Subject: gantry robot for a grower's beds

Hello,

We equip farms with crop monitoring. One grower wants a self-driving gantry robot that straddles a bed, photographs the plants from above and carries his instrument heads over them. We would take ten a year, fitted to his site.

His wheel paths are 1.9 m apart, centre to centre, and 350 mm wide. The planted strip is 1.1 m wide. Its middle lies 200 mm left of the midline between the paths, because a water main runs along the right. Plants reach 1.1 m, and those beside the wheels must be pushed gently aside. The beds climb up to 10° on soft soil, with a rolling resistance of 0.16. On the headland, the machine's middle may follow a radius of 4 m at most.

Gate and store allow 4.3 m length, 2.7 m width and 3.1 m height, however the wheels point. For the soil's sake, stay under 450 kg.

The heads weigh up to 10 kg together and hang on M8 nuts for an 8 mm T-slot. They must hang 0.95 to 1.1 m above ground, and shift 1.5 m along the machine. This changes a few times a season.

We need 0.4 m/s, and seven hours on firm ground from one charge. The grower's chargers are for 46.8 V lithium-ion batteries. The machine lives outdoors in rain, mud and sun, and must stand still on the slope without power.

Staff walk beside it. They need an emergency stop on both sides, and it must stop by itself when it touches somebody ahead.

This is a middle-priced machine: sound, but not a showpiece. The maker is a farm machinery firm with sheet metal, machining, welding and electronics, and suppliers for castings, mouldings, extrusions, coatings and standard parts.

Regards

## Design

**What the bed and the slope ask**

1. I work with 370 kg for the machine and 10 kg of instruments. Uphill on soft soil the pull is 380 × 9.81 × (sin 10° + 0.16 cos 10°) = 1,235 N. On level ground each wheel carries about 930 N. With one wheel off the ground, two diagonal wheels may carry 1,860 N each. At a friction of 0.6 that allows 1,120 N sideways at a wheel.

2. The paths fix the track at 1,900 mm. Apart from the instrument carrier, nothing may cross the bed below the 1.1 m plants, so the frame and the steering join left and right above them.

**Turning on the headland**

3. Skid steering would save the linkage. But turning on the spot with a 3.2 m wheelbase means overcoming 3,730 N × 0.6 × 1.6 m = 3,580 N m. Four wheel drives at their peak give 4 × 80 / 0.13 × 0.95 = 2,340 N m. The wheels must steer.

4. Steering only the front wheels by 30° gives a radius of 3.2 / tan 30° = 5.5 m, which is too much. Turning front and rear in opposite senses halves it to 2.8 m by geometry. All four wheels steer.

5. Four steering motors would need four sensors and would have to stay in step. One drive with rods keeps the wheels in step mechanically. The rods run at about 2.57 m, and a long kingpin inside each post brings the motion down to the wheel.

6. The long rod joins an outward lever at the rear to an inward lever at the front, which reverses the sense. Both wheels of an end turn alike, so the tyres scrub at full lock. I accept that for simple levers.

7. I estimate 25 N m per kingpin. The arm is 300 mm long and the levers 150 mm, so the arm needs 4 × 25 × 2 = 200 N m. A 30 N m worm gearmotor through 120:17 teeth gives 212 N m before losses. I rate it at 200 N m, with a 320 N m peak. At full lock the wheels turn on average up to 2.4 times as fast as the arm, so it needs up to about 240 N m there, which only the peak covers. The worm locks itself, so steering needs no brake.

**Posts and kingpins**

8. The kingpin is a 30 × 5 S355 tube in bronze bushes. Between end bushes 2.2 m apart, a 1,120 N side load would tilt the wheel by about 2.2°. A steady bush about 215 mm above the lower one cuts the kingpin's share of this to about 0.2°.

9. If a front wheel jams, the half rod pulls with 1,070 N and the long rod with 970 N, at right angles. Together that is 1,440 N, which the upper bush puts into the post about 470 mm above the top stand-off. On the 42.4 × 2.6 post (3,050 mm³) it makes about 220 MPa, and more at full lock. S235 yields at 235 MPa, so the posts are S355. I allow 270 MPa at lock, still to be tested.

**A driven wheel in a 350 mm path**

10. Driving only two wheels would ask 1,235 / 2 × 0.13 = 80 N m of each, which is the peak torque. I drive all four.

11. A 195 mm motor on the axle's line would reach 256 mm from the wheel's middle, and the path allows 175. So the motor lies across the fork, beyond the tread on the side of the machine's middle, and a roller chain joins it to the axle.

12. A 200 W motor at 3,000 rpm, through 40:1 and 38:17, turns the wheel at 200°/s. I rate the wheel at 45 N m. Four give 4 × 45 / 0.13 = 1,385 N. The spring brake holds 71 N m per wheel; the slope asks about 21.

13. A pointed steel cover, 680 × 290 mm, parts the plants on both sides. It splits lengthwise, so each half draws off sideways.

**Frame and instrument carrier**

14. A welded gantry would need a jig as large as the machine, for ten a year. Galvanised 42.4 mm pipe with bought clamps needs only a saw and a drill, and can be repaired on the farm.

15. The carrier is 45 mm aluminium profile, because the heads need an 8 mm slot. Its two rails stand at 400 mm right and 800 mm left, so the tool bars span 429 mm right to 829 mm left and cover the offset strip.

16. A motor for settings that change a few times a season isn't worth its cost. U-bolts clamp the carrier along the rails. Two index pins carry its weight at each 50 mm step, and two people lift it from one to the next. Where the roof leaves no room to lift the hangers, the tool bars climb along them instead. A row of key holes, 31 mm apart, lets the key in to the corner screws, and an M6 bolt in the hole below carries each end of a bar. Without the heads the bars weigh about 6 kg, which two people hold while they move the bolts. The bolts' washers enter the bars' lower slots a little, so the bars are lifted 1 to 2 mm off them to bring the screws in line with the key holes, and tightened there.

**Power, stopping and cables**

17. Two 46.8 V, 30 Ah batteries hold 2.8 kWh. They lie in a tray across the rear. Isolator and charging socket are on the rear right post, at hand height.

18. Four stop buttons, one on the outer side of each post, and a safety edge on the front bumper lie in two loops. A cable along the rear bumper joins the two rear buttons. Opening either loop cuts all drives and drops the brakes.

19. Cables run under the ridge, down rafters and uprights, and in a slack bow into each fork, so steering doesn't pull them. The leads between the control box and the motors come finished, with keyed plugs.

**How the pieces are made**

- Pipes, rods, channels and bumpers: sawn and drilled. The lengths do the locating, so shapes stay plain.
- Plates, trays, covers and hood: laser-cut and folded. No press tools, which ten machines wouldn't repay.
- Forks: welded in a jig, then both bearing bores cut in one stroke, because welding moves the cheeks.
- Axles, hubs, bushes and housings: turned. Bores that must run true are cut in one chucking with their seats.
- Steering gears: hobbed; chain sprockets: milled.
- Bought: clamps, gearmotors, wheels, chains, bearings, batteries, switchgear, enclosure, cameras and rod ends.

**Order of assembly and service**

1. Build both gables on the bench; join them with eave rails and ridge, sliding the two extra rafters on first.
2. Add the roof brace, carrier rails, cross tube, uprights, lower rails and gable braces.
3. Build each leg complete with wheel, motor, chain, post and lever; push it into its clamps. Add covers, bumpers and the battery tray with its batteries.
4. Fit the steering drive and rods; set the tracking at the threaded rod ends.
5. Hang the carrier; mount roof cameras and controls; lay cables; grease; try every stop.

To change a wheel, take off both cover halves, the chain, the axle's sprocket and the floating bearing housing, and unscrew the other housing, which stays on the axle. The wheel moves 10.5 mm sideways and drops out through slots in the fork.

**Check against the brief**

- Size: met. 3.89 m long and 2.79 m high; 2.23 m wide straight ahead and just under 2.4 m at the steering stops. Gate and store allow 4.3 m, 3.1 m and 2.7 m.
- Mass under 450 kg: met on paper. The working estimate is 370 kg; adding up the parts gives nearer 387. Weigh the first machine.
- Paths: met straight ahead, with 30 mm free each side. Beyond about 8° of steer the covers leave the path.
- Plants 1.1 m high: met at the front with the carrier raised; its lowest point is then at 1.22 m, without the heads. Further back it can't be raised so far everywhere; there the tool bars climb to 1.135 m instead.
- Pushing plants gently aside: to be tested.
- 10° on soft soil: met for pull, 1,385 against 1,235 N, and still at 387 kg, which asks 1,290 N with the heads. Above 416 kg the rated pull falls short, so the weighing must confirm this too. The tyres need a grip of 0.34 for it, which is to be tested. The covers clear the ground by 35 mm, so a sudden change of slope above about 6° grounds them. Where the wheels sink in, less is left. The grower must be asked how abruptly his slopes begin; if more than this, the covers' lower edges must be raised.
- Radius 4 m: to be tested. Geometry gives 2.8 m; with scrub I expect about 3.6 m.
- Speed: met, 0.45 against 0.4 m/s.
- Seven hours: to be tested. The batteries allow 400 W on average; I expect about eight hours on firm ground, less on soft.
- 46.8 V: met.
- Payload 10 kg, on 8 mm T-slots: met. With the carrier's share, 210 N at mid-rail bends a rail about 3.3 mm and stresses it to about 38 MPa, against a yield of 235.
- Instrument height: met. At the front the hangers' feet go from 0.825 to 1.225 m, and the tool bars at their lowest setting go from 0.856 to 1.256 m. Further back, a hanger under the left extra rafter fits only at the lowest setting, and the right extra rafter, the roof brace and the control shelf limit the height too. There the hangers stay at their lowest setting, which passes under all of these (under the left extra rafter by only 4 mm in the model; the frame's tolerances must be added up before release, and the hangers shortened at the top if they take more), and the tool bars climb along them from 0.856 to 1.135 m. Of their ten settings, those from 0.949 to 1.104 m cover the range asked. That clears the plants further back as well, though the hangers' feet stay low beside the strip.
- Shift: met in the model, 1.72 against 1.5 m; on the real frame it depends on those 4 mm. The carrier is lowered first, and two people push it, since it racks if pushed on one side.
- Photographs of the whole strip: to be tested with the chosen lenses.
- Self-driving: not shown. The model has a satellite aerial and a forward camera, but the steering control has to be worked out and tested to keep the covers within their 30 mm.
- Standing still without power: met, 71 against 21 N m per wheel.
- Stop buttons on both sides: met, with two on each side. They face outward, in plain sight from beside; if they faced forward or toward the bed, one would have to reach round the post. They still end 39 mm inside the covers' width.
- Stopping on touch ahead: partly missed. The edge works at 1.29 m, but the wheel covers reach 255 mm further forward and have no trip edge. Reversing has none either, so it is allowed only under hand control. A trip edge must go round each front cover's nose, down both front hangers and ahead of the front tool bar, as low as the heads hang, since these would meet somebody kneeling in the bed. It must join the front stop loop. Its depth, like that of the bumper's edge, has to be worked out from the stopping distance, and its trip force tested among plants.
- Weather: to be tested. Most steel is zinc coated or painted, the kingpins run in grease, and most of the electrical gear is sealed.
- Middle price: not costed.

The model that follows doesn't yet have the added trip edges. They protect the staff, so they hold up its release.

design.py (build123d, millimetres) builds the pieces and their assembly, and ends with product, the parts list, where each made piece names the folder of its shop programs. Its other words: bodies: what moves as one, the first standing still; joins: how the copies of a body hold; joints: a tree, each at 0 in the pose drawn; flexible: thin and springy; stops: copies that meet at the end of a range; loops: pins that close a linkage; couples: gears, screws, belts and cables; rolls: how it runs on the floor; cables: drawn only; order: each copy with the way it comes from, and how far; show: about six seconds of the product at work; along: threaded on before the wire is fixed; carries: the load of its use; yearly: how many are made in a year; spec: the ratings, loads, sizes and flows of such a product; drives: what moves each axis; tools: tool points with their payload; tolerances: datums, sizes and fits that matter, by piece. Part 1 of 4:

FILE: design.py
"""Field gantry crop robot: a tube frame that straddles a crop bed on four driven, steered legs.

The robot drives itself toward +x, and reverses only under hand control.
The kingpins of both ends are linked to one steering drive on the ridge and turn in opposite senses.
"""
from collections import defaultdict
from math import acos, atan2, cos, degrees, hypot, pi, radians, sin, sqrt, tan

from build123d import *


# ---------------------------------------------------------------- sizes

WHEELBASE, TRACK = 3200, 1900
POST_X, SIDE_Y = WHEELBASE / 2, TRACK / 2

# Galvanised frame
TUBE_D, TUBE_WALL = 42.4, 2.6  # 1 1/4 inch pipe
TUBE_R, TUBE_BORE = TUBE_D / 2, TUBE_D - 2 * TUBE_WALL
GABLE_X, LOW_Z, TIE_Z, EAVE_Z, ROOF_PITCH = 1300, 400, 2085, 2150, 25
COS, SIN = cos(radians(ROOF_PITCH)), sin(radians(ROOF_PITCH))
SLOPE = SIDE_Y / COS
RIDGE_Z = EAVE_Z + SLOPE * SIN
CROSS_X, RAIL_Y = -880, (-400, 800)
UNIT_X = {-1: -790, 1: 1005}  # the extra rafter of each roof slope

# Tube clamps
CLAMP_D, CLAMP_PLAY, FLOOR, MOUTH, LOCK_AT = 52, 0.6, 26, 66, 48
BOSS_D, BOSS_H, SET_D, SET_L = 18, 10, 10, 10
EAVES_TAIL, EAVES_FLOOR, EAVES_MOUTH = 28, 38, 97
APEX_FLOOR, APEX_MOUTH, KING_FLOOR, KING_MOUTH = 30, 75, 45, 90
LONG_L = 2 * (GABLE_X - FLOOR)

# Perforated strut
STRUT_W, STRUT_H, STRUT_WALL, STRUT_PITCH, STRUT_HOLE = 40, 20, 2, 50, 11
BRACE_TOP_Y, BRACE_SPAN, BRACE_OVER = 65, 23, 5  # spans are counted in holes
BRACE_FOOT_Z = TIE_Z - sqrt((BRACE_SPAN * STRUT_PITCH) ** 2 - (SIDE_Y - BRACE_TOP_Y) ** 2)
ROOF_BRACE_X, ROOF_BRACE_SPAN = -220, 29
ROOF_BRACE_FOOT_X = ROOF_BRACE_X - sqrt((ROOF_BRACE_SPAN * STRUT_PITCH) ** 2 - SLOPE**2)
SPACER_D, SPACER_L = 16, 8

# Clearance holes
M4_HOLE, M5_HOLE, M6_HOLE, M8_HOLE, M10_HOLE, M16_HOLE = 4.5, 5.5, 6.6, 9, 10.5, 16.3
WASHER_D, WASHER_T = 17, 3  # DIN 7349 M6

# Keyed round connectors: a panel socket goes through its wall from inside, and a plug is screwed on to its nose
SOCKET_BACK, SOCKET_THREAD, NOSE_D, NOSE_L, PLUG_D, PLUG_L, PLUG_HOLE = 10, 12, 14, 7, 18, 26, 30
PLUG_END = SOCKET_THREAD + PLUG_L  # from the wall's inner face

# Clamp plates and U-bolts
PLATE_W, PLATE_T, U_X, U_D, U_LEG = 100, 8, 36, 8, 42
U_PITCH = TUBE_D + U_D
END_PLATE_UP, END_PLATE_DOWN, VENT_D = 40, 100, 20
SLEEVE_D, SLEEVE_L, SLEEVE_BOLT = 48.3, 60, 40  # bolt
CROSS_HALF = SIDE_Y - TUBE_R - PLATE_T

# Posts
STAND_D, STAND_WALL, STAND_Z, STAND_EAR, COPE_D = 33.7, 3.2, (LOW_Z + MOUTH + FLOOR, 1250, 2025), 14, 42.5
STAND_L = POST_X - GABLE_X
SHAFT_D, SHAFT_BORE, SHAFT_TOP, SHAFT_STUB = 30, 20, 2640, 7  # the kingpin, bright tube, left bare and packed in grease
BUSH_SEAT, BUSH_D, BUSH_L, KINGPIN_BORE, CONE_D, CONE_L = 38, 37.9, 22, 30.2, 36, 6  # bored to run on the stock tube, which the cone leads in
HEAD_D, HEAD_T, SKIRT_L, SKIRT_BORE = 52, 12, 8, 42.2  # the head of a kingpin bush, and the skirt that covers its thrust face
SEAL, SEAL_GROOVE, SEAL_W, SEAL_AT, GREASE_GROOVE = (42, 2.5), 46, 3.15, 4.5, 33  # O-ring, squeezed by a fifth
STEADY_L, STEADY_DEPTH = 30, 230  # a second bush in the post's foot takes the wheel's tilting moment
BUMPER, BUMPER_WALL, BUMPER_Z, BUMPER_GAP, BUMPER_BOLT = 40, 2, 1290, 32, 110
TAB_W, TAB_L, TAB_T = 40, BUMPER_BOLT + 20, 6  # the tab flexes as the frame twists on uneven ground
BUMPER_WASHER = (28, 3)  # ISO 7094 M8; keeps the bumper clear of its tab
CRUSH_D, CRUSH_WALL, CRUSH_HOLE = 12, 1.5, 12.2  # the tube that takes the bumper bolt's pull
EDGE, EDGE_RAIL, EDGE_SCREWS = (36, 65, 1740), 14, (-810, -270, 270, 810)  # the safety edge on the front bumper's outer face: height, depth and length
STOP_X, STOP_Z, STOP_BOX, STOP_PLATE_T, STOP_LAP = 40, 1118, (70, 190, 55), 4, 10
STOP_PORT, STOP_PORT_X, STOP_PORT_L = 28, 12, 12
GEAR_SCREW, SWITCH_Z, SWITCH_BOX = 28, 50, (70, 84, 55)  # isolator and charging socket, one above the other on a stop plate
STOP_SCREW = SWITCH_Z + GEAR_SCREW
TIE_HEIGHTS, CABLE_D, CABLE_AT = (600, 1100, 1390, 1640), 8, 19  # cable ties, and the wheel cable that they hold to the upright
CABLE_OFF, BOW_TIE, RAFTER_TIES, RIDGE_TIES = CABLE_AT * sqrt(2), 150, (300, 750), (-960, -520, 420, 800)
MAINS_D, MAINS_AT, POST_TIES = 12, 19.5, (1500, 1800)  # the isolator's cable
STOP_LANE, BUMPER_TIES = BUMPER / 2 + 5, (-600, 0, 600)  # the stop cable along the rear bumper's inner face
TIES = {"Cable tie": (TUBE_R, CABLE_OFF, 4.2), "Twin tie": (TUBE_R, 30, 7.4), "Bundle tie": (TUBE_R, 45, 19.5), "Stand-off tie": (STAND_D / 2, 22, 4.4),
        "Post tie": (TUBE_R, MAINS_AT * sqrt(2), 6.2)}  # pipe, and place and radius of the cables

# Wheel, fork and chain drive
WHEEL_D, WHEEL_W, RIM_D, HUB_HALF = 260, 85, 130, 40
AXLE_Z, AXLE_D, COLLAR_D = WHEEL_D / 2, 20, 26.5
CHEEK_Y, CHEEK_T, CHEEK_TAIL, CHEEK_TOE, CHEEK_DROP = 55, 6, -120, 55, 22
CROWN_Z, CROWN_T, CROWN_X, CROWN_HALF = 278, 10, (-175, 228), 69
THRUST_D, THRUST_BASE, THRUST_H, WELD_ROOM = 50, 9, 19, 7  # the thrust collar stands over the kingpin's upper fillet
BEARING_D, BEARING_W, BEARING_RING, BEARING_SEAT, AXLE_SEAT = 42, 12, 27, 42.01, 20.01  # 6004-2RS, in an H7 seat and on a k6 journal
HOUSING_D, HOUSING_PILOT, HOUSING_T, HOUSING_LIP, HOUSING_PCD, HOUSING_NOSE = 84, 52, 10, 36, 68, 4
BORE_CLIP, BORE_GROOVE, AXLE_CLIP, AXLE_GROOVE, AXLE_LAND = (36.3, 1.75), (44.5, 1.85), (24.2, 1.2), (19, 1.3), 3.5  # DIN 472 42 and DIN 471 20
HOUSING_SCREWS = (0, 90, 180)
CHEEK_SLOT, WHEEL_SHIFT = BEARING_D + 1, CHEEK_T + HOUSING_NOSE + 0.5  # the slot passes a bearing; the wheel is pushed so far aside to free its housing's pilot
AXLE_SPACER_L = CHEEK_Y - HUB_HALF
CHAIN_PITCH, ROLLER_D, CHAIN_INNER, CHAIN_OUTER, CHAIN_H = 9.525, 6.35, 5.72, 10.8, 8.2  # ISO 606 06B-1
WHEEL_TEETH, MOTOR_TEETH, TOOTH_W, TOOTH_H, SEAT_R, FLANK = 38, 17, 5.3, 1.75, 3.25, 28  # tooth gaps to ISO 606
RELIEF_W, RELIEF_H = 1, 4  # ISO 606 side relief, which leads the teeth in between the chain's plates
WHEEL_HUB_D, WHEEL_HUB_L, MOTOR_HUB_D, MOTOR_HUB_L, SPROCKET_SET_Z = 45, 30, 32, 22, 14
SPROCKET_Y = CHEEK_Y + BEARING_W + AXLE_SPACER_L
AXLE_END = SPROCKET_Y + WHEEL_HUB_L - 0.5
AXLE_L = AXLE_END + CHEEK_Y + BEARING_W + AXLE_LAND
AXLE_TAP, AXLE_DRILL = 20, 25
KEY, KEY_DEPTH, KEYWAY_TO, HUB_KEY_L, SPROCKET_KEY_L = 6, 3.5, 12.8, 50, 25  # DIN 6885 for a 20 shaft
SPROCKET_KEY_Z = WHEEL_HUB_L / 2
MOTOR_AT = (180, 61.5)  # from the axle, for a chain of 68 links
MOTOR_D, MOTOR_L, MOTOR_PILOT, MOTOR_PCD, MOTOR_PLUG, MOTOR_RELEASE = 63, 195, 40, 52, 175, 140
MOTOR_Y, MOTOR_WINDOW, CHAIN_SET = -CHEEK_Y - CHEEK_T, 65, (-2, 4)  # the motor slides so far along x to tension the chain
SLIDE_AT, SLIDE, SLIDE_SCREWS = (-13, 14), (102, 96), [(-50, -17), (-35, 48), (25, 48)]  # the motor plate, about the motor
FORK_GLAND, SPLIT_GLAND = (105, 115), 25  # from the axle; the split gland's hole passes a plug
MOTOR_SHAFT, MOTOR_KEY, MOTOR_KEYWAY_TO = 14, 5, 9.3  # DIN 6885 for a 14 shaft
MOTOR_KEYWAY = MOTOR_KEY + 0.1  # the hub slides over the motor's key, and its set screw holds it
SLIP = 0.04  # play of a shaft in its hub
THRUST_Z = CROWN_Z + CROWN_T + THRUST_H
POST_FOOT = THRUST_Z + HEAD_T

# Wheel cover: two welded halves, open below, which draw off sideways
POD_L, POD_W, POD_SIDE, POD_NOSE, POD_FOOT, POD_T, POD_R = 680, 290, 430, 70, 35, 1.5, 3
POD_TOP_T, POD_SEAM, POD_STUD, POD_HOLE, POD_GLAND_HOLE, POD_WASHER = 2, 0.5, 150, 62, 38, (30, 2.5)
NOSE_STRAP, NOSE_STRAP_T, NOSE_SCREWS = (50, 220), 5, [(13, -80), (13, 80)]
NUTS = {8: (13, 6.8, 9.2), 10: (16, 8.4, 11.4), 6: (10, 5.2, 7), 5: (8, 4.7, 6.2)}  # across flats, height, height with nylon insert
POD_Z = CROWN_Z + CROWN_T
POD_H = POD_Z - POD_FOOT
POD_HALF = [(-POD_L / 2, 0), (-POD_L / 2, POD_NOSE / 2), (-POD_SIDE / 2, POD_W / 2), (POD_SIDE / 2, POD_W / 2), (POD_L / 2, POD_NOSE / 2), (POD_L / 2, 0)]

# Steering linkage. Each lever stands in line with its wheel, so both wheels of an end steer alike; the drives are sized for the scrub at full lock.
LEVER_Z, LEVER_T, LEVER_L, SIDE_LEVER_L, ARM_L = 2566, 8, 150, 165, 300
LEVER_ROOT_R, LEVER_TIP_R = 22, 16
LEVER_HUB_D, LEVER_HUB_L, LEVER_BORE, CROSS_BOLT, CROSS_HOLE = 42, 38, 30.1, 22, 11  # for a fitted bolt DIN 609 M10
HUB_Z = LEVER_Z - LEVER_HUB_L
END_PLAY = 1.5
POST_TOP = HUB_Z - END_PLAY - HEAD_T
ROD_D, ROD_WALL = 26.9, 2.6
BALL_D, BALL_W, BALL_NECK, EYE_D, EYE_W, EYE_SHANK = 19, 14, 13, 28, 10.5, 48  # ISO 12240-4 K, M10
INSERT_AT, INSERT_COLLAR, INSERT_L, INSERT_D, THIN_NUT = 32, 6, 22, 21.4, 5
STEER_X, STEER_LOCK, STEER_STOP = -1400, 14.5, 16  # the controller's full lock, and the end stops
HALF_ROD = hypot(SIDE_Y, STEER_X - ARM_L + POST_X + LEVER_L)
LONG_ROD = hypot(WHEELBASE, 2 * SIDE_LEVER_L)

# Steering hood
HOOD_X, HOOD_W, HOOD_Z, HOOD_TOP, HOOD_PITCH, HOOD_T, HOOD_WALL_H = (-1495, -1060), 300, 2600, 2788, 32, 2, 100
HOOD_L = HOOD_X[1] - HOOD_X[0]
HOOD_SCREW_X, HOOD_SCREW_Z, HOOD_PLAY = (-1420, -1135), 2609, 0.3

# Steering drive
BASE_Z, BASE_T, BASE_W, BASE_GAP = 2626, 5, 236, 5
BASE_TOP, RIDGE_SPACER_L = BASE_Z + BASE_T, round(BASE_Z - RIDGE_Z - TUBE_R, 1)
RIB_X, RIB_W, BASE_BOLT_X, BASE_SOCKET = (-1220, -1080), 200, (-1195, -1100), (-1150, -48)
SPINDLE_D, BUSH_BORE, BUSH_FLANGE_D, BUSH_FLANGE_T = 29.9, 30, 50, 5
PIVOT_D, PIVOT_Z, PIVOT_TOP = 50, LEVER_Z + LEVER_T + END_PLAY + BUSH_FLANGE_T, 2636
FLANGE_Z, FLANGE_D, FLANGE_T, SECTOR_PCD, SPIGOT_D, SPIGOT_L = PIVOT_TOP + BUSH_FLANGE_T, 66, 12, 48, 20, 11
DOWEL_D, DOWEL_L, DOWEL_TIGHT, DOWEL_SLIP = 8, 20, 7.98, 8.02
MAGNET_D, MAGNET_H, MAGNET_SEAT, CUP_D, CUP_H, SENSOR_GAP = 6, 3, 6.1, 12, 7, 2.5  # the cup keeps the magnet off the steel
MODULE, PRESSURE_ANGLE, BACKLASH, SECTOR_TEETH, PINION_TEETH = 2.5, 20, 0.1, 120, 17
SECTOR_Z, SECTOR_T, SECTOR_HALF, SECTOR_HUB_R, SECTOR_BORE, SECTOR_HOLE = FLANGE_Z + FLANGE_T, 12, 21, 38, SPIGOT_D, 8.4
PINION_W, PINION_HUB_D, PINION_L, PINION_SET_Z = 16, 32, 29, 22.5
PINION_X = STEER_X + MODULE * (SECTOR_TEETH + PINION_TEETH) / 2
PILLAR_D, PILLAR_L, PILLAR_SEAT, PILLAR_SPIGOT = 18, 44, 12, 4  # the spigots stand in reamed holes of base and deck, and so set the mesh
STOP_PILLAR = Vector(142, PILLAR_D / 2).rotate(Axis.Z, SECTOR_HALF + STEER_STOP)  # the sector's flanks meet the two rear pillars
PILLARS = [(x, side * STOP_PILLAR.Y) for x in (STEER_X + STOP_PILLAR.X, -1125) for side in (-1, 1)]
DECK_Z, DECK_T = BASE_TOP + PILLAR_L, 5
WORM_D, WORM_H, WORM_PILOT, WORM_PCD, WORM_SCREWS = 90, 54, 25, 64, (0, 120, 240)
SENSOR_D, SENSOR_H, SENSOR_NOSE, SENSOR_SCREW = 38, 18, 12, 14

# Tool carrier
PROFILE, PROFILE_R, SLOT, LIP, CORE_D = 45, 3, 8.2, 3, 6.8  # 45 x 45 profile, slot 8
CARRIER_X, CARRIER_Z, CARRIER_TOP = (935, 1160), 925, 2255
HANGER_Y = [y + side * (TUBE_R + PLATE_T + PROFILE / 2) for y, side in zip(RAIL_Y, (-1, 1))]
TOOL_BAR_L, END_BAR_L = HANGER_Y[1] - HANGER_Y[0] - PROFILE, CARRIER_X[1] - CARRIER_X[0] - PROFILE
END_BAR_INSET, CORE_TAP, KEY_HOLE = 35, 22, 7  # corner screws in the slots
BAR_STEP, BAR_STEPS = (PROFILE + WASHER_D) / 2, 9  # the tool bars climb the hangers; a bolt in the key hole below carries each end on its washer
SADDLE_UP, SADDLE_DOWN, SLOT_SCREW, SLOT_BAR_L = 48, 82, 38, 92
CARRIER_DOWN, CARRIER_UP, INDEX_PITCH, INDEX_Z = 100, 300, 50, -64  # travel, and the holes that the index pins drop into
PLUNGER_D, PLUNGER_L, INDEX_D, INDEX_REACH, INDEX_STROKE = 12, 18, 6, 20, 6
LIMITS = {CARRIER_UP: -SADDLE_DOWN - WASHER_D / 2 - CARRIER_UP, -CARRIER_DOWN: SADDLE_UP + WASHER_D / 2 + CARRIER_DOWN}  # the stop bolt for each end of the travel, from the rail

# Roof units
UNIT_W, UNIT_L, UNIT_H, UNIT_LIFT, UNIT_TAIL, UNIT_PIVOT = 210, 400, 50, 32, 21, 320
LID_T, FLOOR_T, FLOOR_LIP, UNIT_SCREW_Y, UNIT_SCREW_Z = 1.5, 2, 28, (50, 310), 50
EAR_T, EAR_HOLE, PIVOT_HOLE, LOCK_R, UNIT_TILT, CLINCH_HOLE = 3, 8.4, 8.2, 70, 20, 5.4
CAMERA_X, CAMERA, LENS_D, CAMERA_SCREW, UNIT_SOCKET_Y = 62, (42, 42, 23), 20, 16, 30
WINDOW_Y, WINDOW, BRACKET_W, BRACKET_L, BRACKET_FOOT, BRACKET_SEAT = 200, (54, 60), 46, 62, 16, 26  # the bracket takes out the roof's pitch

# Control shelf and box
SHELF_Z, SHELF_T, SHELF_X, SHELF_FRONT, TONGUE_X, TONGUE_FRONT = 2420, 3, (-105, 175), -260, 65, -445
SHELF_SIDE, SHELF_BACK, SHELF_POST_X, SHELF_SPAN = 30, 45, (-78, 150), 4
SHELF_BOLT_Z = RIDGE_Z - SHELF_SPAN * STRUT_PITCH
BOX_AT, BOX_L, BOX_W, BOX_H, BOX_LID, BOX_WALL, BOX_R = (50, -150), 240, 190, 95, 24, 3, 10
BOX_SCREWS = [(x * (BOX_L / 2 - BOX_R), y * (BOX_W / 2 - BOX_R)) for x in (-1, 1) for y in (-1, 1)]
BOX_BOSSES, BOX_BOSS_H, BOX_INSERT = [(x, y) for x in (-90, 90) for y in (-68, 68)], 6, 14  # blind brass inserts
REAR_SOCKETS = [(x, z) for z in (48, 78) for x in range(-84, 57, 28)]
FRONT_SOCKETS = [(-85, 48), (-50, 48)]
BOX_VENT, VENT_THREAD = (84, 48), 10  # a membrane in the rear wall lets the sealed box breathe
FOAM_T, FOAM_SQUEEZED, COLLAR = 3, 2, 8  # closed-cell gasket and pad; collars on the box's posts stop the lid
LID_Z, CHASSIS_Z, AERIAL_AT = BOX_H + FOAM_SQUEEZED, BOX_WALL + BOX_BOSS_H, (-10, 30)
CHASSIS, CHASSIS_T, STANDOFF_D, STANDOFF_L = (204, 156), 2, 4.2, 12
BOARD_AT, BOARD, BOARD_T, BOARD_EDGE = (-30, -2), (140, 110), 1.6, 4
BOARD_HOLES = [(x * (BOARD[0] / 2 - BOARD_EDGE), y * (BOARD[1] / 2 - BOARD_EDGE)) for x in (-1, 1) for y in (-1, 1)]
BATTERY_PLUG, PEG_AT, PEG_D = (-14, 9), (-8.2, 5.6), 1.8  # the drive rail's plug on the board, and its locating peg
COMPUTER_AT, COMPUTER = (73, 0), (56, 85)
COMPUTER_HOLES = [(x, y) for x in (-24.5, 24.5) for y in (-39, 19)]
ROUTER_AT, ROUTER, ROUTER_SCREW = (-52, -405), (84, 70, 26), 25
LOOKOUT_AT, LOOKOUT, LOOKOUT_HOOD, LOOKOUT_SCREW = (35, -335), (215, 42, 32), (75, 62, 64), 15
LOOKOUT_DIP = 30  # the lens looks down under the front tie

# Battery tray
VOLTS = 46.8
ANGLE, ANGLE_T, ANGLE_X, ANGLE_HALF, ANGLE_BOLT = 40, 4, (-1570, -1390), 975, 22
ANGLE_Z = STAND_Z[2] + STAND_D / 2
TRAY_X, TRAY_Z = sum(ANGLE_X) / 2, ANGLE_Z + ANGLE_T
TRAY_W, TRAY_HALF, TRAY_T, TRAY_LIP, TRAY_BOLT = 167, 400, 2, 25, 380
BATTERY, BANK_Y, POLE_AT, POLE_H = (162, 230, 120), -60, (55, 80), 10
BATTERY_Y = (BANK_Y - BATTERY[1] / 2, BANK_Y + BATTERY[1] / 2)
GRIP = (70, 96, 32)  # the sunk handle of a battery
STRAP_W, STRAP_T, STRAP_FOOT, STRAP_BOLT, SIDE_PAD = 40, 2, 34, 22, (100, 18)
STRAP_Y = (BANK_Y - BATTERY[1] - STRAP_BOLT, BANK_Y + BATTERY[1] + STRAP_BOLT)
SWITCHGEAR = {"Fuse box": (76, 50, 44), "Contactor": (76, 44, 58), "Precharge resistor": (76, 22, 18), "Shunt regulator": (100, 46, 44)}
ON_TRAY = [("Fuse box", -362), ("Contactor", 230), ("Contactor", 276), ("Precharge resistor", 311), ("Shunt regulator", 350)]  # and y

# ---------------------------------------------------------------- features

O, X, Y, Z = Vector(0, 0, 0), Vector(1, 0, 0), Vector(0, 1, 0), Vector(0, 0, 1)
ON_BASE = (Align.CENTER, Align.CENTER, Align.MIN)
CUT = Mode.SUBTRACT


def at(point, z=Z, x=None):
    """The place whose z, and x if it matters, point the given ways."""
    z = Vector(z).normalized()
    return Location(Plane(Vector(point), x_dir=x or (X if abs(z.X) < 1e-6 else Z if abs(z.Z) < 1e-6 else Y), z_dir=z))


def polar(r, angle):
    return r * cos(radians(angle)), r * sin(radians(angle))


def down_slope(side):
    return Vector(0, side * COS, -SIN)


def roof_normal(side):
    return Vector(0, side * SIN, COS)


def barrel(d, start, way, length, mode=Mode.ADD):
    with Locations(at(start, way)):
        Cylinder(d / 2, length, align=ON_BASE, mode=mode)


def cross_hole(d, centre, way, reach=40):
    barrel(d, Vector(centre) - way * reach, way, 2 * reach, CUT)


def holes(d, points):
    """Round holes in the sketch being drawn."""
    with Locations(*points):
        Circle(d / 2, mode=CUT)


def outline(points, radius=0):
    with BuildSketch(mode=Mode.PRIVATE) as sketch:
        Polygon(*points, align=None)
        if radius:
            fillet(sketch.vertices(), radius)
    return sketch.sketch


def turn(profile):
    """Revolves (radius, z) points about z."""
    revolve(Plane.XZ * outline(profile), Axis.Z)


def folded(points, thickness, radius):
    """The section of a bent sheet; the points run clockwise along its outer face."""
    outer = [Vector(p) for p in points]
    normals = [(b - a).normalized().cross(Z) for a, b in zip(outer, outer[1:])]
    inner = [p + (m + n) * thickness / (1 + m.dot(n)) for p, m, n in zip(outer, normals[:1] + normals, normals + normals[-1:])]
    with BuildSketch(mode=Mode.PRIVATE) as sketch:
        Polygon(*inner, *outer[::-1], align=None)
        for k, (m, n) in enumerate(zip(normals, normals[1:]), 1):
            convex, hollow = (outer[k], inner[k]) if m.cross(n).Z < 0 else (inner[k], outer[k])
            fillet(sketch.vertices().sort_by_distance(convex)[0], radius + thickness)
            fillet(sketch.vertices().sort_by_distance(hollow)[0], radius)
    return sketch.sketch


def belt(r1, centre, r2):
    """The hull of a circle about the origin and one about centre."""
    middle, spread = degrees(atan2(centre[1], centre[0])), degrees(acos((r1 - r2) / hypot(*centre)))
    near = [Vector(polar(r1, middle + a)) for a in (spread, 180, -spread)]
    far = [Vector(centre) + polar(r2, middle + a) for a in (-spread, 0, spread)]
    with BuildSketch(mode=Mode.PRIVATE) as sketch:
        with BuildLine():
            ThreePointArc(*near)
            Line(near[2], far[0])
            ThreePointArc(*far)
            Line(far[2], near[0])
        make_face()
    return sketch.sketch


def keyway(width, to, start, length):
    with Locations((0, 0, start)):
        Box(to, width, length, align=(Align.MIN, Align.CENTER, Align.MIN), mode=CUT)


def tooth_gap(teeth):
    """An involute gap, centred on +x."""
    r, alpha = MODULE * teeth / 2, radians(PRESSURE_ANGLE)
    base, root, tip = r * cos(alpha), r - 1.25 * MODULE, r + 1.1 * MODULE

    def flank(radius, side):
        a = acos(min(1, base / radius))
        return polar(radius, side * degrees(pi / 2 / teeth + BACKLASH / 2 / r + tan(a) - a - tan(alpha) + alpha))

    low = max(base, root)
    with BuildSketch(mode=Mode.PRIVATE) as sketch:
        with BuildLine():
            for side in (-1, 1):
                ThreePointArc(flank(low, side), flank((low + tip) / 2, side), flank(tip, side))
                if low > root:
                    Line(flank(root, side), flank(low, side))
            Line(flank(root, -1), flank(root, 1))
            Polyline(flank(tip, -1), (tip + MODULE, 0), flank(tip, 1))
        make_face()
    return sketch.sketch


def pitch_radius(teeth):
    return CHAIN_PITCH / 2 / sin(pi / teeth)


def roller_gap(teeth, rise=TOOTH_H + 0.5):
    """Tip, seat end, seat bottom, seat end and tip of a sprocket's gap, centred on +x."""
    r = pitch_radius(teeth)
    back, wide = SEAT_R * sin(radians(FLANK)), SEAT_R * cos(radians(FLANK))
    top = wide + (rise + back) * tan(radians(FLANK))
    return [(r + rise, top), (r - back, wide), (r - SEAT_R, 0), (r - back, -wide), (r + rise, -top)]


def pipe(length, drilled=(), d=TUBE_D, wall=TUBE_WALL):
    """A tube along z, with cross holes (diameter, z, direction)."""
    with BuildPart() as part:
        with BuildSketch():
            Circle(d / 2)
            Circle(d / 2 - wall, mode=CUT)
        extrude(amount=length)
        for hole, z, way in drilled:
            cross_hole(hole, (0, 0, z), way)
    return part.part


def strut(span):
    """A perforated channel along z; its back lies on y = 0 and its first hole at z = 0."""
    with BuildPart() as part:
        with BuildSketch(Plane.XY.offset(-STRUT_PITCH / 2)):
            Rectangle(STRUT_W, STRUT_H, align=(Align.CENTER, Align.MIN))
            with Locations((0, STRUT_WALL)):
                Rectangle(STRUT_W - 2 * STRUT_WALL, STRUT_H, align=(Align.CENTER, Align.MIN), mode=CUT)
        extrude(amount=(span + 1) * STRUT_PITCH)
        with BuildSketch(Plane.XZ):
            with Locations(*[(0, k * STRUT_PITCH) for k in range(span + 1)]):
                Circle(STRUT_HOLE / 2)
        extrude(amount=-STRUT_WALL, mode=CUT)
    return part.part


def ring(d, bore, length, edge=0.3):
    with BuildPart() as part:
        Cylinder(d / 2, length, align=ON_BASE)
        Cylinder(bore / 2, length, align=ON_BASE, mode=CUT)
        if edge:
            chamfer(part.edges().filter_by(GeomType.CIRCLE), edge)
    return part.part


# ---------------------------------------------------------------- frame

UPRIGHT_FOOT = LOW_Z + FLOOR
UPRIGHT_L = EAVE_Z - EAVES_FLOOR - UPRIGHT_FOOT
TIE_L = TRACK - 2 * FLOOR


def make_upright():
    return pipe(UPRIGHT_L)


def make_front_upright():
    return pipe(UPRIGHT_L, [(M10_HOLE, BRACE_FOOT_Z - UPRIGHT_FOOT, X)])


def make_long_rail():
    return pipe(LONG_L)


def make_braced_eave_rail():
    return pipe(LONG_L, [(M10_HOLE, LONG_L / 2 + ROOF_BRACE_FOOT_X, X)])


def make_ridge():
    return pipe(LONG_L, [*[(M8_HOLE, LONG_L / 2 + x, X) for x in BASE_BOLT_X], *[(M10_HOLE, LONG_L / 2 + x, Y) for x in SHELF_POST_X],
                         (M10_HOLE, LONG_L / 2 + ROOF_BRACE_X, Vector(COS, SIN, 0))])


def make_rafter():
    return pipe(SLOPE - APEX_FLOOR + EAVES_TAIL)


def make_unit_rafter():
    return pipe(SLOPE - 2 * FLOOR, [(PIVOT_HOLE, s - FLOOR, X) for s in (UNIT_PIVOT, UNIT_PIVOT - LOCK_R)])


def make_rear_tie():
    return pipe(TIE_L)


def make_front_tie():
    return pipe(TIE_L, [(M10_HOLE, TIE_L / 2 + side * BRACE_TOP_Y, X) for side in (-1, 1)])


def make_king_post():
    return pipe(RIDGE_Z - KING_FLOOR - TIE_Z - FLOOR)


def make_cross_tube():
    return pipe(2 * CROSS_HALF, [(M8_HOLE, z, Y) for z in (SLEEVE_BOLT, 2 * CROSS_HALF - SLEEVE_BOLT)])


def make_carrier_rail():
    return pipe(GABLE_X - CROSS_X - 2 * FLOOR)


def make_sleeve():
    return pipe(SLEEVE_L, [(M8_HOLE, SLEEVE_BOLT, X)], d=SLEEVE_D)


def make_end_plate():
    with BuildPart() as part:
        with BuildSketch():
            with Locations((0, (END_PLATE_UP - END_PLATE_DOWN) / 2)):
                RectangleRounded(PLATE_W, END_PLATE_UP + END_PLATE_DOWN, 6)
            holes(M8_HOLE, GridLocations(2 * U_X, U_PITCH, 2, 2).locations)
            holes(VENT_D, [(0, TIE_Z - EAVE_Z)])  # drain
        extrude(amount=PLATE_T)
    return part.part


def make_short_brace():
    return strut(BRACE_SPAN)


def make_long_brace():
    return strut(BRACE_SPAN + BRACE_OVER)


def make_roof_brace():
    return strut(ROOF_BRACE_SPAN)


def make_spacer():
    return ring(SPACER_D, M10_HOLE, SPACER_L)


# ---------------------------------------------------------------- posts


POST_SEATS = ((O, Z, STEADY_DEPTH), (Z * (POST_TOP - POST_FOOT), -Z, BUSH_L + 2))
STOP_HOLES = [side * SWITCH_Z + way * GEAR_SCREW for side in (-1, 1) for way in (-1, 1)]


def make_post():
    with BuildPart() as part:
        add(pipe(POST_TOP - POST_FOOT))
        for mouth, way, depth in POST_SEATS:
            barrel(BUSH_SEAT, mouth, way, depth, CUT)
    return part.part


def stand_off(drilled):
    """Along x from the post's axis, coped to the post."""
    with BuildPart() as part:
        with BuildSketch(Plane.YZ.offset(STAND_EAR)):
            Circle(STAND_D / 2)
            Circle(STAND_D / 2 - STAND_WALL, mode=CUT)
        extrude(amount=STAND_L - FLOOR - STAND_EAR)
        cross_hole(COPE_D, O, Z)
        for x in drilled:
            cross_hole(M8_HOLE, (x, 0, 0), Z)
    return part.part


def make_stand_off():
    return stand_off(())


def make_tray_stand_off():
    return stand_off((POST_X + ANGLE_X[0] + ANGLE_BOLT, POST_X + ANGLE_X[1] - ANGLE_BOLT))


def make_bumper_tab():
    with BuildPart() as part:
        with BuildSketch():
            with Locations((TAB_L / 2, 0)):
                RectangleRounded(TAB_L, TAB_W, 5)
            with Locations((TUBE_R - 4, 0)):
                Rectangle(TAB_L, TAB_L, align=(Align.MAX, Align.CENTER), mode=CUT)
            Circle(COPE_D / 2, mode=CUT)
            holes(M8_HOLE, [(BUMPER_BOLT, 0)])
        extrude(amount=TAB_T)
    return part.part


def make_stop_plate():
    width = STOP_LAP + STOP_X + STOP_BOX[0] / 2
    with BuildPart() as part:
        with BuildSketch():
            with Locations((width / 2 - STOP_LAP, 0)):
                RectangleRounded(width, STOP_BOX[1], 6)
            holes(M5_HOLE, [(STOP_X, z) for z in STOP_HOLES])
        extrude(amount=STOP_PLATE_T)
    return part.part


def make_bumper():
    half = SIDE_Y - BUMPER_GAP
    with BuildPart() as part:
        with BuildSketch():
            RectangleRounded(BUMPER, BUMPER, 2 * BUMPER_WALL)
            RectangleRounded(BUMPER - 2 * BUMPER_WALL, BUMPER - 2 * BUMPER_WALL, BUMPER_WALL, mode=CUT)
        extrude(amount=half, both=True)
        for side in (-1, 1):
            for d, way in ((CRUSH_HOLE, X), (M8_HOLE, -X)):
                barrel(d, Z * side * (SIDE_Y - BUMPER_BOLT), way, BUMPER, CUT)
    return part.part


def make_front_bumper():
    with BuildPart() as part:
        add(make_bumper())
        for z in EDGE_SCREWS:
            barrel(M5_HOLE, Z * z, Y, BUMPER, CUT)
            barrel(CRUSH_HOLE, Z * z, -Y, BUMPER, CUT)  # lets the screw and its key in
    return part.part


def make_crush_tube():
    return pipe(BUMPER - BUMPER_WALL, d=CRUSH_D, wall=CRUSH_WALL)


def kingpin_bush_blank():
    """The thrust face lies on z = 0."""
    r, head, skirt, bore, top = BUSH_D / 2, HEAD_D / 2, SKIRT_BORE / 2, KINGPIN_BORE / 2, HEAD_T + BUSH_L
    with BuildPart() as part:
        turn([(skirt + 0.5, -SKIRT_L), (head - 0.5, -SKIRT_L), (head, 0.5 - SKIRT_L), (head, HEAD_T), (r, HEAD_T), (r, top - 0.3), (r - 0.3, top), (CONE_D / 2, top),
              (bore, top - CONE_L), (bore, 1), (bore + 1, 0), (skirt, 0), (skirt, 0.5 - SKIRT_L)])
    return part.part


def make_kingpin_bush():
    with BuildPart() as part:
        add(kingpin_bush_blank())
        for d, z in ((SEAL_GROOVE, -SEAL_AT), (GREASE_GROOVE, HEAD_T / 2)):
            cross_hole(d, Z * z, Z, SEAL_W / 2)
        barrel(6, Z * HEAD_T / 2, X, HEAD_D, CUT)
    return part.part


def make_steady_bush():
    r, bore, mouth = BUSH_D / 2, KINGPIN_BORE / 2, CONE_D / 2
    with BuildPart() as part:
        turn([(mouth, 0), (r, 0), (r, STEADY_L), (bore + 0.5, STEADY_L), (bore, STEADY_L - 0.5), (bore, CONE_L)])
    return part.part


# ---------------------------------------------------------------- steered legs


KINGPIN_Z = CROWN_Z - SHAFT_STUB  # the stub takes a fillet under the crown
KINGPIN_L = SHAFT_TOP - KINGPIN_Z


def make_kingpin():
    with BuildPart() as part:
        add(pipe(KINGPIN_L, d=SHAFT_D, wall=(SHAFT_D - SHAFT_BORE) / 2))
        chamfer(part.edges().filter_by(GeomType.CIRCLE).group_by(SortBy.RADIUS)[-1], 1)
        cross_hole(CROSS_HOLE, (0, 0, HUB_Z + CROSS_BOLT - KINGPIN_Z), Y)
    return part.part


def make_thrust_collar():
    r, journal, bore = THRUST_D / 2, SEAL[0] / 2, LEVER_BORE / 2
    with BuildPart() as part:
        turn([(bore + WELD_ROOM, 0), (r, 0), (r, THRUST_BASE - 1), (r - 1, THRUST_BASE), (journal, THRUST_BASE), (journal, THRUST_H - 1.5), (journal - 0.8, THRUST_H),
              (bore + 0.5, THRUST_H), (bore, THRUST_H - 0.5), (bore, WELD_ROOM)])
    return part.part


def make_crown():
    with BuildPart() as part:
        with BuildSketch():
            add(outline([(CROWN_X[0], -20), (CHEEK_TAIL - 8, -CROWN_HALF), (CROWN_X[1], -CROWN_HALF), (CROWN_X[1], CROWN_HALF), (CHEEK_TAIL - 8, CROWN_HALF), (CROWN_X[0], 20)], 6))
            holes(SHAFT_D + 0.3, [(0, 0)])
            holes(10, [(-POD_STUD, 0), (POD_STUD, 0)])
            holes(SPLIT_GLAND, [(FORK_GLAND[0], 0)])
        extrude(amount=CROWN_T)
    return part.part


def cheek(bore):
    """About the axle, which drops out through the slot. The bore is wider than the slot, and holds the housing's pilot every way."""
    top, nose = CROWN_Z - AXLE_Z, CROWN_X[1] - 3
    with BuildPart() as part:
        with BuildSketch() as sketch:
            Polygon((CHEEK_TAIL, top), (-CHEEK_TOE, -CHEEK_DROP), (CHEEK_TOE, -CHEEK_DROP), (nose, 16), (nose, top), align=None)
            fillet([v for v in sketch.vertices() if v.Y < top], 15)
            holes(bore, [(0, 0)])
            Rectangle(CHEEK_SLOT, CHEEK_DROP, align=(Align.CENTER, Align.MAX), mode=CUT)
            holes(6, [polar(HOUSING_PCD / 2, a) for a in HOUSING_SCREWS])
            holes(6, [Vector(MOTOR_AT) + p for p in SLIDE_SCREWS])
            holes(PLUG_HOLE, [FORK_GLAND])
            with Locations(Vector(MOTOR_AT) + X * sum(CHAIN_SET) / 2):
                SlotCenterToCenter(CHAIN_SET[1] - CHAIN_SET[0], MOTOR_WINDOW, mode=CUT)
        extrude(amount=CHEEK_T)
    return part.part


def make_cheek():
    """Both cheeks of a fork are bored in line after welding."""
    return cheek(HOUSING_PILOT)


MOTOR_SCREWS = [polar(MOTOR_PCD / 2, a) for a in (45, 135, 225, 315)]


def make_motor_plate():
    with BuildPart() as part:
        with BuildSketch():
            with Locations(SLIDE_AT):
                RectangleRounded(*SLIDE, 8)
            holes(MOTOR_PILOT + 0.3, [(0, 0)])
            holes(M5_HOLE, MOTOR_SCREWS)
            with Locations(*[Vector(p) - X * sum(CHAIN_SET) / 2 for p in SLIDE_SCREWS]):
                SlotCenterToCenter(CHAIN_SET[1] - CHAIN_SET[0], M6_HOLE, mode=CUT)
        extrude(amount=CHEEK_T)
    return part.part


def housing_blank(locating):
    """The cheek's inner face lies on z = 0. On the chain's side a lip and a circlip locate the bearing; on the other it floats in a plain bore."""
    pilot, flange, seat, lip, top = (HOUSING_PILOT - SLIP) / 2, HOUSING_D / 2, BEARING_SEAT / 2, HOUSING_LIP / 2, CHEEK_T + HOUSING_T
    nose, inside = -HOUSING_NOSE, [(lip, top), (lip, BEARING_W), (seat, BEARING_W)] if locating else [(seat + 0.5, top), (seat, top - 0.5)]
    with BuildPart() as part:
        turn([(seat + 0.5, nose), (pilot - 1, nose), (pilot, nose + 1), (pilot, CHEEK_T), (flange, CHEEK_T), (flange, top - 0.5), (flange - 0.5, top), *inside, (seat, nose + 0.5)])
    return part.part


def bearing_housing(locating):
    with BuildPart() as part:
        add(housing_blank(locating))
        if locating:
            barrel(BORE_GROOVE[0], O, -Z, BORE_GROOVE[1], CUT)
        for a in HOUSING_SCREWS:
            cross_hole(M6_HOLE, polar(HOUSING_PCD / 2, a), Z)
    return part.part


def make_locating_housing():
    return bearing_housing(True)


def make_floating_housing():
    return bearing_housing(False)


AXLE_KEYS = [(AXLE_END, HUB_KEY_L), (SPROCKET_KEY_Z, SPROCKET_KEY_L)]  # middle and length


def axle_blank():
    r, seat, collar = AXLE_SEAT / 2, (AXLE_D - SLIP) / 2, AXLE_END + HUB_HALF
    with BuildPart() as part:
        turn([(4, 0), (seat - 0.5, 0), (seat, 0.5), (seat, WHEEL_HUB_L + 5), (r, WHEEL_HUB_L + 6), (r, collar), (COLLAR_D / 2, collar), (COLLAR_D / 2, collar + AXLE_SPACER_L), (r, collar + AXLE_SPACER_L),
              (r, AXLE_L - 0.5), (r - 0.5, AXLE_L), (0, AXLE_L), (0, AXLE_DRILL + 2), (CORE_D / 2, AXLE_DRILL), (CORE_D / 2, AXLE_TAP), (4, AXLE_TAP)])
    return part.part


def make_axle():
    with BuildPart() as part:
        add(axle_blank())
        with Locations((0, 0, AXLE_L - AXLE_LAND)):
            add(ring(COLLAR_D, *AXLE_GROOVE, 0), mode=CUT)
        with BuildSketch(Plane.YZ.offset(AXLE_D / 2 - KEY_DEPTH)):
            for z, length in AXLE_KEYS:
                with Locations((0, z)):
                    SlotOverall(length, KEY, rotation=90)
        extrude(amount=KEY, mode=CUT)
    return part.part


def make_axle_spacer():
    return ring(COLLAR_D, AXLE_D + 0.2, AXLE_SPACER_L)


def wheel_blank(d, width, hub, length, bore, relieved=False):
    """A disc on z = 0 with its hub above it."""
    r, tip = bore / 2, d / 2
    rim = [(tip - RELIEF_H, 0), (tip, RELIEF_W), (tip, width - RELIEF_W), (tip - RELIEF_H, width)] if relieved else [(tip, 0), (tip, width)]
    with BuildPart() as part:
        turn([(r + 0.5, 0), *rim, (hub / 2, width), (hub / 2, length - 0.5), (hub / 2 - 0.5, length), (r + 0.5, length), (r, length - 0.5), (r, 0.5)])
    return part.part


def sprocket_blank(teeth, hub, length, bore):
    return wheel_blank(round(2 * (pitch_radius(teeth) + TOOTH_H), 1), TOOTH_W, hub, length, bore, relieved=True)


def sprocket(teeth, hub, length, bore, key, keyway_to, set_screw=False):
    points = roller_gap(teeth)
    with BuildPart() as part:
        add(sprocket_blank(teeth, hub, length, bore))
        with BuildSketch():
            with BuildSketch(mode=Mode.PRIVATE) as gap:
                with BuildLine():
                    ThreePointArc(*points[1:4])
                    Polyline(points[3], points[4], points[0], points[1])
                make_face()
            with PolarLocations(0, teeth):
                add(gap.sketch)
        extrude(amount=TOOTH_W, mode=CUT)
        keyway(key, keyway_to, 0, length)
        if set_screw:
            barrel(6, (0, 0, SPROCKET_SET_Z), -X, hub, CUT)
    return part.part


def make_wheel_sprocket():
    return sprocket(WHEEL_TEETH, WHEEL_HUB_D, WHEEL_HUB_L, AXLE_D, KEY, KEYWAY_TO)


def make_motor_sprocket():
    return sprocket(MOTOR_TEETH, MOTOR_HUB_D, MOTOR_HUB_L, MOTOR_SHAFT, MOTOR_KEYWAY, MOTOR_KEYWAY_TO, set_screw=True)


def make_cover_top():
    with BuildPart() as part:
        with BuildSketch():
            add(outline([(x, -y) for x, y in POD_HALF[1:-1]] + POD_HALF[-2:0:-1], POD_R + POD_T))
            holes(POD_HOLE, [(0, 0)])
            holes(M10_HOLE, [(-POD_STUD, 0), (POD_STUD, 0)])
            holes(POD_GLAND_HOLE, [(FORK_GLAND[0], 0)])
            with Locations((0, POD_SEAM / 2)):
                Rectangle(2 * POD_L, POD_W, align=(Align.CENTER, Align.MAX), mode=CUT)
        extrude(amount=POD_TOP_T)
    return part.part


def make_cover_skirt():
    with BuildPart() as part:
        extrude(folded(POD_HALF, POD_T, POD_R), POD_H, dir=Z)
        for y, z in NOSE_SCREWS:
            cross_hole(M5_HOLE, (POD_L / 2, y, POD_H / 2 + z), X, 2 * POD_T)
    return part.part


def make_nose_strap():
    with BuildPart() as part:
        with BuildSketch():
            RectangleRounded(*NOSE_STRAP, 5)
            holes(5, NOSE_SCREWS)
        extrude(amount=NOSE_STRAP_T)
    return part.part


# ---------------------------------------------------------------- steering linkage


def make_lever_hub():
    with BuildPart() as part:
        add(ring(LEVER_HUB_D, LEVER_BORE, LEVER_HUB_L, 1))
        cross_hole(CROSS_HOLE, (0, 0, CROSS_BOLT), Y)
    return part.part


def lever(*tips):
    with BuildPart() as part:
        with BuildSketch():
            for tip in tips:
                add(belt(LEVER_ROOT_R, tip, LEVER_TIP_R))
            holes(SHAFT_D + 0.5, [(0, 0)])
            holes(10.2, tips)
        extrude(amount=LEVER_T)
    return part.part


def make_steering_lever():
    return lever((-LEVER_L, 0))


def make_bell_crank():
    return lever((-LEVER_L, 0), (0, -SIDE_LEVER_L))


def make_steering_arm():
    return lever((-ARM_L, 0))


def rod(between_eyes):
    return pipe(between_eyes - 2 * (INSERT_AT + INSERT_COLLAR), d=ROD_D, wall=ROD_WALL)


def make_half_rod():
    return rod(HALF_ROD)


def make_track_rod():
    return rod(TRACK)


def make_long_rod():
    return rod(LONG_ROD)


def make_rod_insert():
    r, spigot = ROD_D / 2, INSERT_D / 2
    with BuildPart() as part:
        turn([(5, 0), (r - 1, 0), (r, 1), (r, INSERT_COLLAR), (spigot, INSERT_COLLAR), (spigot, INSERT_L - 1), (spigot - 1, INSERT_L), (5, INSERT_L)])
    return part.part


# ---------------------------------------------------------------- steering drive, in the robot's x and y


def make_steering_base():
    drop = HOOD_Z - BASE_TOP
    with BuildPart() as part:
        section = folded([(-BASE_W / 2, drop), (-BASE_W / 2, 0), (BASE_W / 2, 0), (BASE_W / 2, drop)], BASE_T, BASE_T)
        extrude(Plane.YZ.offset(HOOD_X[0] + BASE_GAP) * section, HOOD_L - 2 * BASE_GAP, dir=X)
        with BuildSketch():
            for d, points in ((PIVOT_D + 0.4, [(STEER_X, 0)]), (M8_HOLE, [(x, 0) for x in BASE_BOLT_X]), (PILLAR_SEAT, PILLARS), (M16_HOLE, [BASE_SOCKET])):
                with Locations(*points):
                    Circle(d / 2)
        extrude(amount=-BASE_T, mode=CUT)
        for x in HOOD_SCREW_X:
            cross_hole(5, (x, 0, HOOD_SCREW_Z - BASE_TOP), Y, BASE_W)
    return part.part


def make_saddle_rib():
    high = BASE_Z - RIDGE_Z
    with BuildPart() as part:
        with BuildSketch():
            Polygon((-RIB_W / 2, high), (-RIB_W / 2, high - 8), (-30, 7), (30, 7), (RIB_W / 2, high - 8), (RIB_W / 2, high), align=None)
            Circle(TUBE_R, mode=CUT)
        extrude(amount=BASE_T)
    return part.part


def make_ridge_spacer():
    return ring(SPACER_D, M8_HOLE, RIDGE_SPACER_L)


PIVOT_L = PIVOT_TOP - PIVOT_Z


def pivot_blank():
    return ring(PIVOT_D, BUSH_SEAT, PIVOT_L, 0.5)


def make_pivot_housing():
    with BuildPart() as part:
        add(pivot_blank())
        barrel(6, Z * PIVOT_L / 2, Y, PIVOT_D, CUT)  # a nipple greases both bushes from between them
    return part.part


def make_bush():
    r, flange, bore = BUSH_D / 2, BUSH_FLANGE_D / 2, BUSH_BORE / 2
    top = BUSH_FLANGE_T + BUSH_L
    with BuildPart() as part:
        turn([(bore + 0.5, 0), (flange - 0.5, 0), (flange, 0.5), (flange, BUSH_FLANGE_T), (r, BUSH_FLANGE_T), (r, top - 0.5), (r - 0.5, top), (bore + 0.5, top), (bore, top - 0.5), (bore, 0.5)])
    return part.part


SECTOR_SCREWS = [polar(SECTOR_PCD / 2, a) for a in (45, 135, 225, 315)]
DOWELS = [polar(SECTOR_PCD / 2, a) for a in (90, 270)]
SPINDLE_L = SECTOR_Z + SPIGOT_L - HUB_Z


def make_spindle():
    r, flange, spigot, seat = SPINDLE_D / 2, FLANGE_D / 2, (SPIGOT_D - SLIP) / 2, MAGNET_SEAT / 2
    under, over = FLANGE_Z - HUB_Z, SECTOR_Z - HUB_Z
    with BuildPart() as part:
        turn([(0, 0), (r - 1, 0), (r, 1), (r, under), (flange, under), (flange, over), (spigot, over), (spigot, SPINDLE_L - 0.5), (spigot - 0.5, SPINDLE_L),
              (seat, SPINDLE_L), (seat, SPINDLE_L - MAGNET_H), (0, SPINDLE_L - MAGNET_H)])
        cross_hole(CROSS_HOLE, (0, 0, CROSS_BOLT), Y)
        for x, y in SECTOR_SCREWS:
            barrel(8, (x, y, under), Z, FLANGE_T, CUT)
        for x, y in DOWELS:
            barrel(DOWEL_TIGHT, (x, y, under), Z, FLANGE_T, CUT)
    return part.part

def make_magnet_cup():
    r, stem, seat = CUP_D / 2, MAGNET_D / 2, MAGNET_SEAT / 2
    with BuildPart() as part:
        turn([(0, -2.5), (stem - 0.3, -2.5), (stem, -2.2), (stem, 0), (r, 0), (r, CUP_H - 0.3), (r - 0.3, CUP_H), (seat, CUP_H), (seat, CUP_H - MAGNET_H), (0, CUP_H - MAGNET_H)])
    return part.part


def sector_blank():
    tip = MODULE * (SECTOR_TEETH / 2 + 1)
    rim = [polar(tip, a) for a in (-SECTOR_HALF, 0, SECTOR_HALF)]
    root = [polar(tip - 15, a) for a in (-SECTOR_HALF, SECTOR_HALF)]
    hub = [polar(SECTOR_HUB_R, a) for a in (96, 180, -96)]
    with BuildPart() as part:
        with BuildSketch():
            with BuildLine():
                ThreePointArc(*rim)
                Polyline(rim[2], root[1], hub[0])
                ThreePointArc(*hub)
                Polyline(hub[2], root[0], rim[0])
            make_face()
            holes(SECTOR_BORE, [(0, 0)])
            holes(SECTOR_HOLE, SECTOR_SCREWS)
            holes(DOWEL_SLIP, DOWELS)
        extrude(amount=SECTOR_T)
    return part.part


def gear_gaps(teeth, half=180):
    """The gaps within half degrees of the tooth on +x."""
    angles = [(k + 0.5) * 360 / teeth for k in range(-(teeth // 2), teeth - teeth // 2)]
    gap = tooth_gap(teeth)
    return Sketch([Rot(0, 0, a) * gap.face() for a in angles if abs(a) <= half + 1e-6])


def make_sector():
    with BuildPart() as part:
        add(sector_blank())
        extrude(gear_gaps(SECTOR_TEETH, SECTOR_HALF), SECTOR_T, dir=Z, mode=CUT)
    return part.part


def pinion_blank():
    return wheel_blank(MODULE * (PINION_TEETH + 2), PINION_W, PINION_HUB_D, PINION_L, MOTOR_SHAFT)


def make_pinion():
    with BuildPart() as part:
        add(pinion_blank())
        extrude(gear_gaps(PINION_TEETH), PINION_W, dir=Z, mode=CUT)
        keyway(MOTOR_KEYWAY, MOTOR_KEYWAY_TO, 0, PINION_L)
        barrel(6, (0, 0, PINION_SET_Z), -X, PINION_HUB_D, CUT)
    return part.part


def make_pillar():
    r, spigot, bore = PILLAR_D / 2, (PILLAR_SEAT - SLIP) / 2, M6_HOLE / 2
    end = [(bore, PILLAR_SPIGOT), (spigot - 0.5, PILLAR_SPIGOT), (spigot, PILLAR_SPIGOT - 0.5), (spigot, 0), (r, 0)]
    with BuildPart() as part:
        turn([(x, -z) for x, z in end] + [(x, PILLAR_L + z) for x, z in end[::-1]])
    return part.part


def make_motor_deck():
    (left, _), (right, far), edge = PILLARS[0], PILLARS[-1], 14
    half = [(STEER_X - 24, 24), (STEER_X + 45, 24), (left - edge, far + edge), (right + edge, far + edge)]
    with BuildPart() as part:
        with BuildSketch():
            add(outline([(x, -y) for x, y in half] + half[::-1], 6))
            holes(PILLAR_SEAT, PILLARS)
            holes(M6_HOLE, [Vector(PINION_X, 0) + polar(WORM_PCD / 2, a) for a in WORM_SCREWS])
            holes(WORM_PILOT, [(PINION_X, 0)])
            holes(SENSOR_NOSE + 0.4, [(STEER_X, 0)])
            holes(M4_HOLE, [(STEER_X, -SENSOR_SCREW), (STEER_X, SENSOR_SCREW)])
            holes(PLUG_HOLE, [BASE_SOCKET])
        extrude(amount=DECK_T)
    return part.part


HOOD_RISE = tan(radians(HOOD_PITCH))


def make_hood_roof():
    eave = -HOOD_W / 2 * HOOD_RISE
    with BuildPart() as part:
        extrude(Plane.YZ * folded([(-HOOD_W / 2, eave), (0, 0), (HOOD_W / 2, eave)], HOOD_T, HOOD_T), HOOD_L, dir=X)
    return part.part


def hood_gable(notched):
    half, apex = HOOD_W / 2 - HOOD_T, HOOD_TOP - HOOD_Z - HOOD_T / cos(radians(HOOD_PITCH))
    with BuildPart() as part:
        with BuildSketch() as sketch:
            Polygon((-half, 0), (half, 0), (half, apex - half * HOOD_RISE), (0, apex), (-half, apex - half * HOOD_RISE), align=None)
            fillet(sketch.vertices().sort_by(Axis.Y)[-1], 2 * HOOD_T)
            if notched:
                holes(TUBE_D + 6, [(0, RIDGE_Z - HOOD_Z)])
        extrude(amount=HOOD_T)
    return part.part


def make_hood_rear_gable():
    return hood_gable(False)


def make_hood_front_gable():
    return hood_gable(True)


def make_hood_wall():
    middle = sum(HOOD_X) / 2
    with BuildPart() as part:
        with BuildSketch():
            Rectangle(HOOD_L - 2 * HOOD_T, HOOD_WALL_H, align=(Align.CENTER, Align.MIN))
            holes(M5_HOLE, [(x - middle, HOOD_SCREW_Z - HOOD_Z) for x in HOOD_SCREW_X])
        extrude(amount=HOOD_T)
    return part.part


# ---------------------------------------------------------------- tool carrier


def slot_section():
    half = PROFILE / 2
    side = [(half, SLOT / 2), (half - LIP, SLOT / 2), (half - LIP, 11), (13.2, 11), (7.5, 5.3)]
    with BuildSketch(mode=Mode.PRIVATE) as sketch:
        RectangleRounded(PROFILE, PROFILE, PROFILE_R)
        with PolarLocations(0, 4):
            add(outline(side + [(x, -y) for x, y in side[::-1]]), mode=CUT)
        with GridLocations(PROFILE - 11.5, PROFILE - 11.5, 2, 2):
            RectangleRounded(7.5, 7.5, 1.5, mode=CUT)
        Circle(CORE_D / 2, mode=CUT)
    return sketch.sketch


def profile(length, drilled=(), tapped=False):
    with BuildPart() as part:
        extrude(slot_section(), length, dir=Z)
        for z in drilled:
            cross_hole(KEY_HOLE, (0, 0, z), X)
        if tapped:
            barrel(8, O, Z, CORE_TAP, CUT)
            barrel(8, (0, 0, length), -Z, CORE_TAP, CUT)
    return part.part


def make_hanger():
    rail = TIE_Z - CARRIER_Z
    index = [INDEX_Z - height for height in range(-CARRIER_DOWN, CARRIER_UP + 1, INDEX_PITCH)]
    with BuildPart() as part:
        add(profile(CARRIER_TOP - CARRIER_Z, [PROFILE / 2 + k * BAR_STEP for k in range(BAR_STEPS + 2)]))
        for z in (*index, *LIMITS.values()):
            cross_hole(M6_HOLE, Z * (rail + z), X)
    return part.part


def make_tool_bar():
    return profile(TOOL_BAR_L, [END_BAR_INSET, TOOL_BAR_L - END_BAR_INSET], tapped=True)


def make_end_bar():
    return profile(END_BAR_L, tapped=True)


def make_saddle_plate():
    with BuildPart() as part:
        with BuildSketch():
            with Locations((0, (SADDLE_UP - SADDLE_DOWN) / 2)):
                RectangleRounded(PLATE_W, SADDLE_UP + SADDLE_DOWN, 6)
            holes(PLUNGER_D, [(0, INDEX_Z)])
            holes(M8_HOLE, [*GridLocations(2 * U_X, U_PITCH, 2, 2).locations, (0, -SLOT_SCREW), (0, SLOT_SCREW)])
        extrude(amount=PLATE_T)
    return part.part


# ---------------------------------------------------------------- roof units: about the pivot, y up the slope, z out of the roof

UNIT_MIDDLE = UNIT_L / 2 - UNIT_TAIL
FLOOR_HALF = UNIT_W / 2 - LID_T
FLOOR_TOP = UNIT_LIFT + FLOOR_T
LEVEL, PLUMB = Vector(0, COS, -SIN), Vector(0, SIN, COS)  # level toward the ridge, and straight up
BRACKET_LOW = Vector(0, WINDOW_Y + WINDOW[1] / 2 + 3, FLOOR_TOP + FLOOR_T)
CAMERA_SEAT = at(BRACKET_LOW - LEVEL * BRACKET_SEAT, PLUMB, X)


def unit_floor():
    lip = UNIT_LIFT + FLOOR_LIP
    with BuildPart() as part:
        section = folded([(FLOOR_HALF, lip), (FLOOR_HALF, UNIT_LIFT), (-FLOOR_HALF, UNIT_LIFT), (-FLOOR_HALF, lip)], FLOOR_T, FLOOR_T)
        extrude(Plane.XZ.offset(-UNIT_MIDDLE) * section, UNIT_L / 2 - LID_T - 0.5, both=True)
        with BuildSketch(Plane.XY.offset(UNIT_LIFT)):
            with Locations((CAMERA_X, WINDOW_Y)):
                RectangleRounded(*WINDOW, 5)
            with Locations((-CAMERA_X, UNIT_SOCKET_Y)):
                Circle(M16_HOLE / 2)
        extrude(amount=FLOOR_T, mode=CUT)
        for y in UNIT_SCREW_Y:
            cross_hole(CLINCH_HOLE, (0, y, UNIT_SCREW_Z), X, UNIT_W)  # for M4 clinch nuts
    return part.part


def make_right_unit_floor():
    return unit_floor()
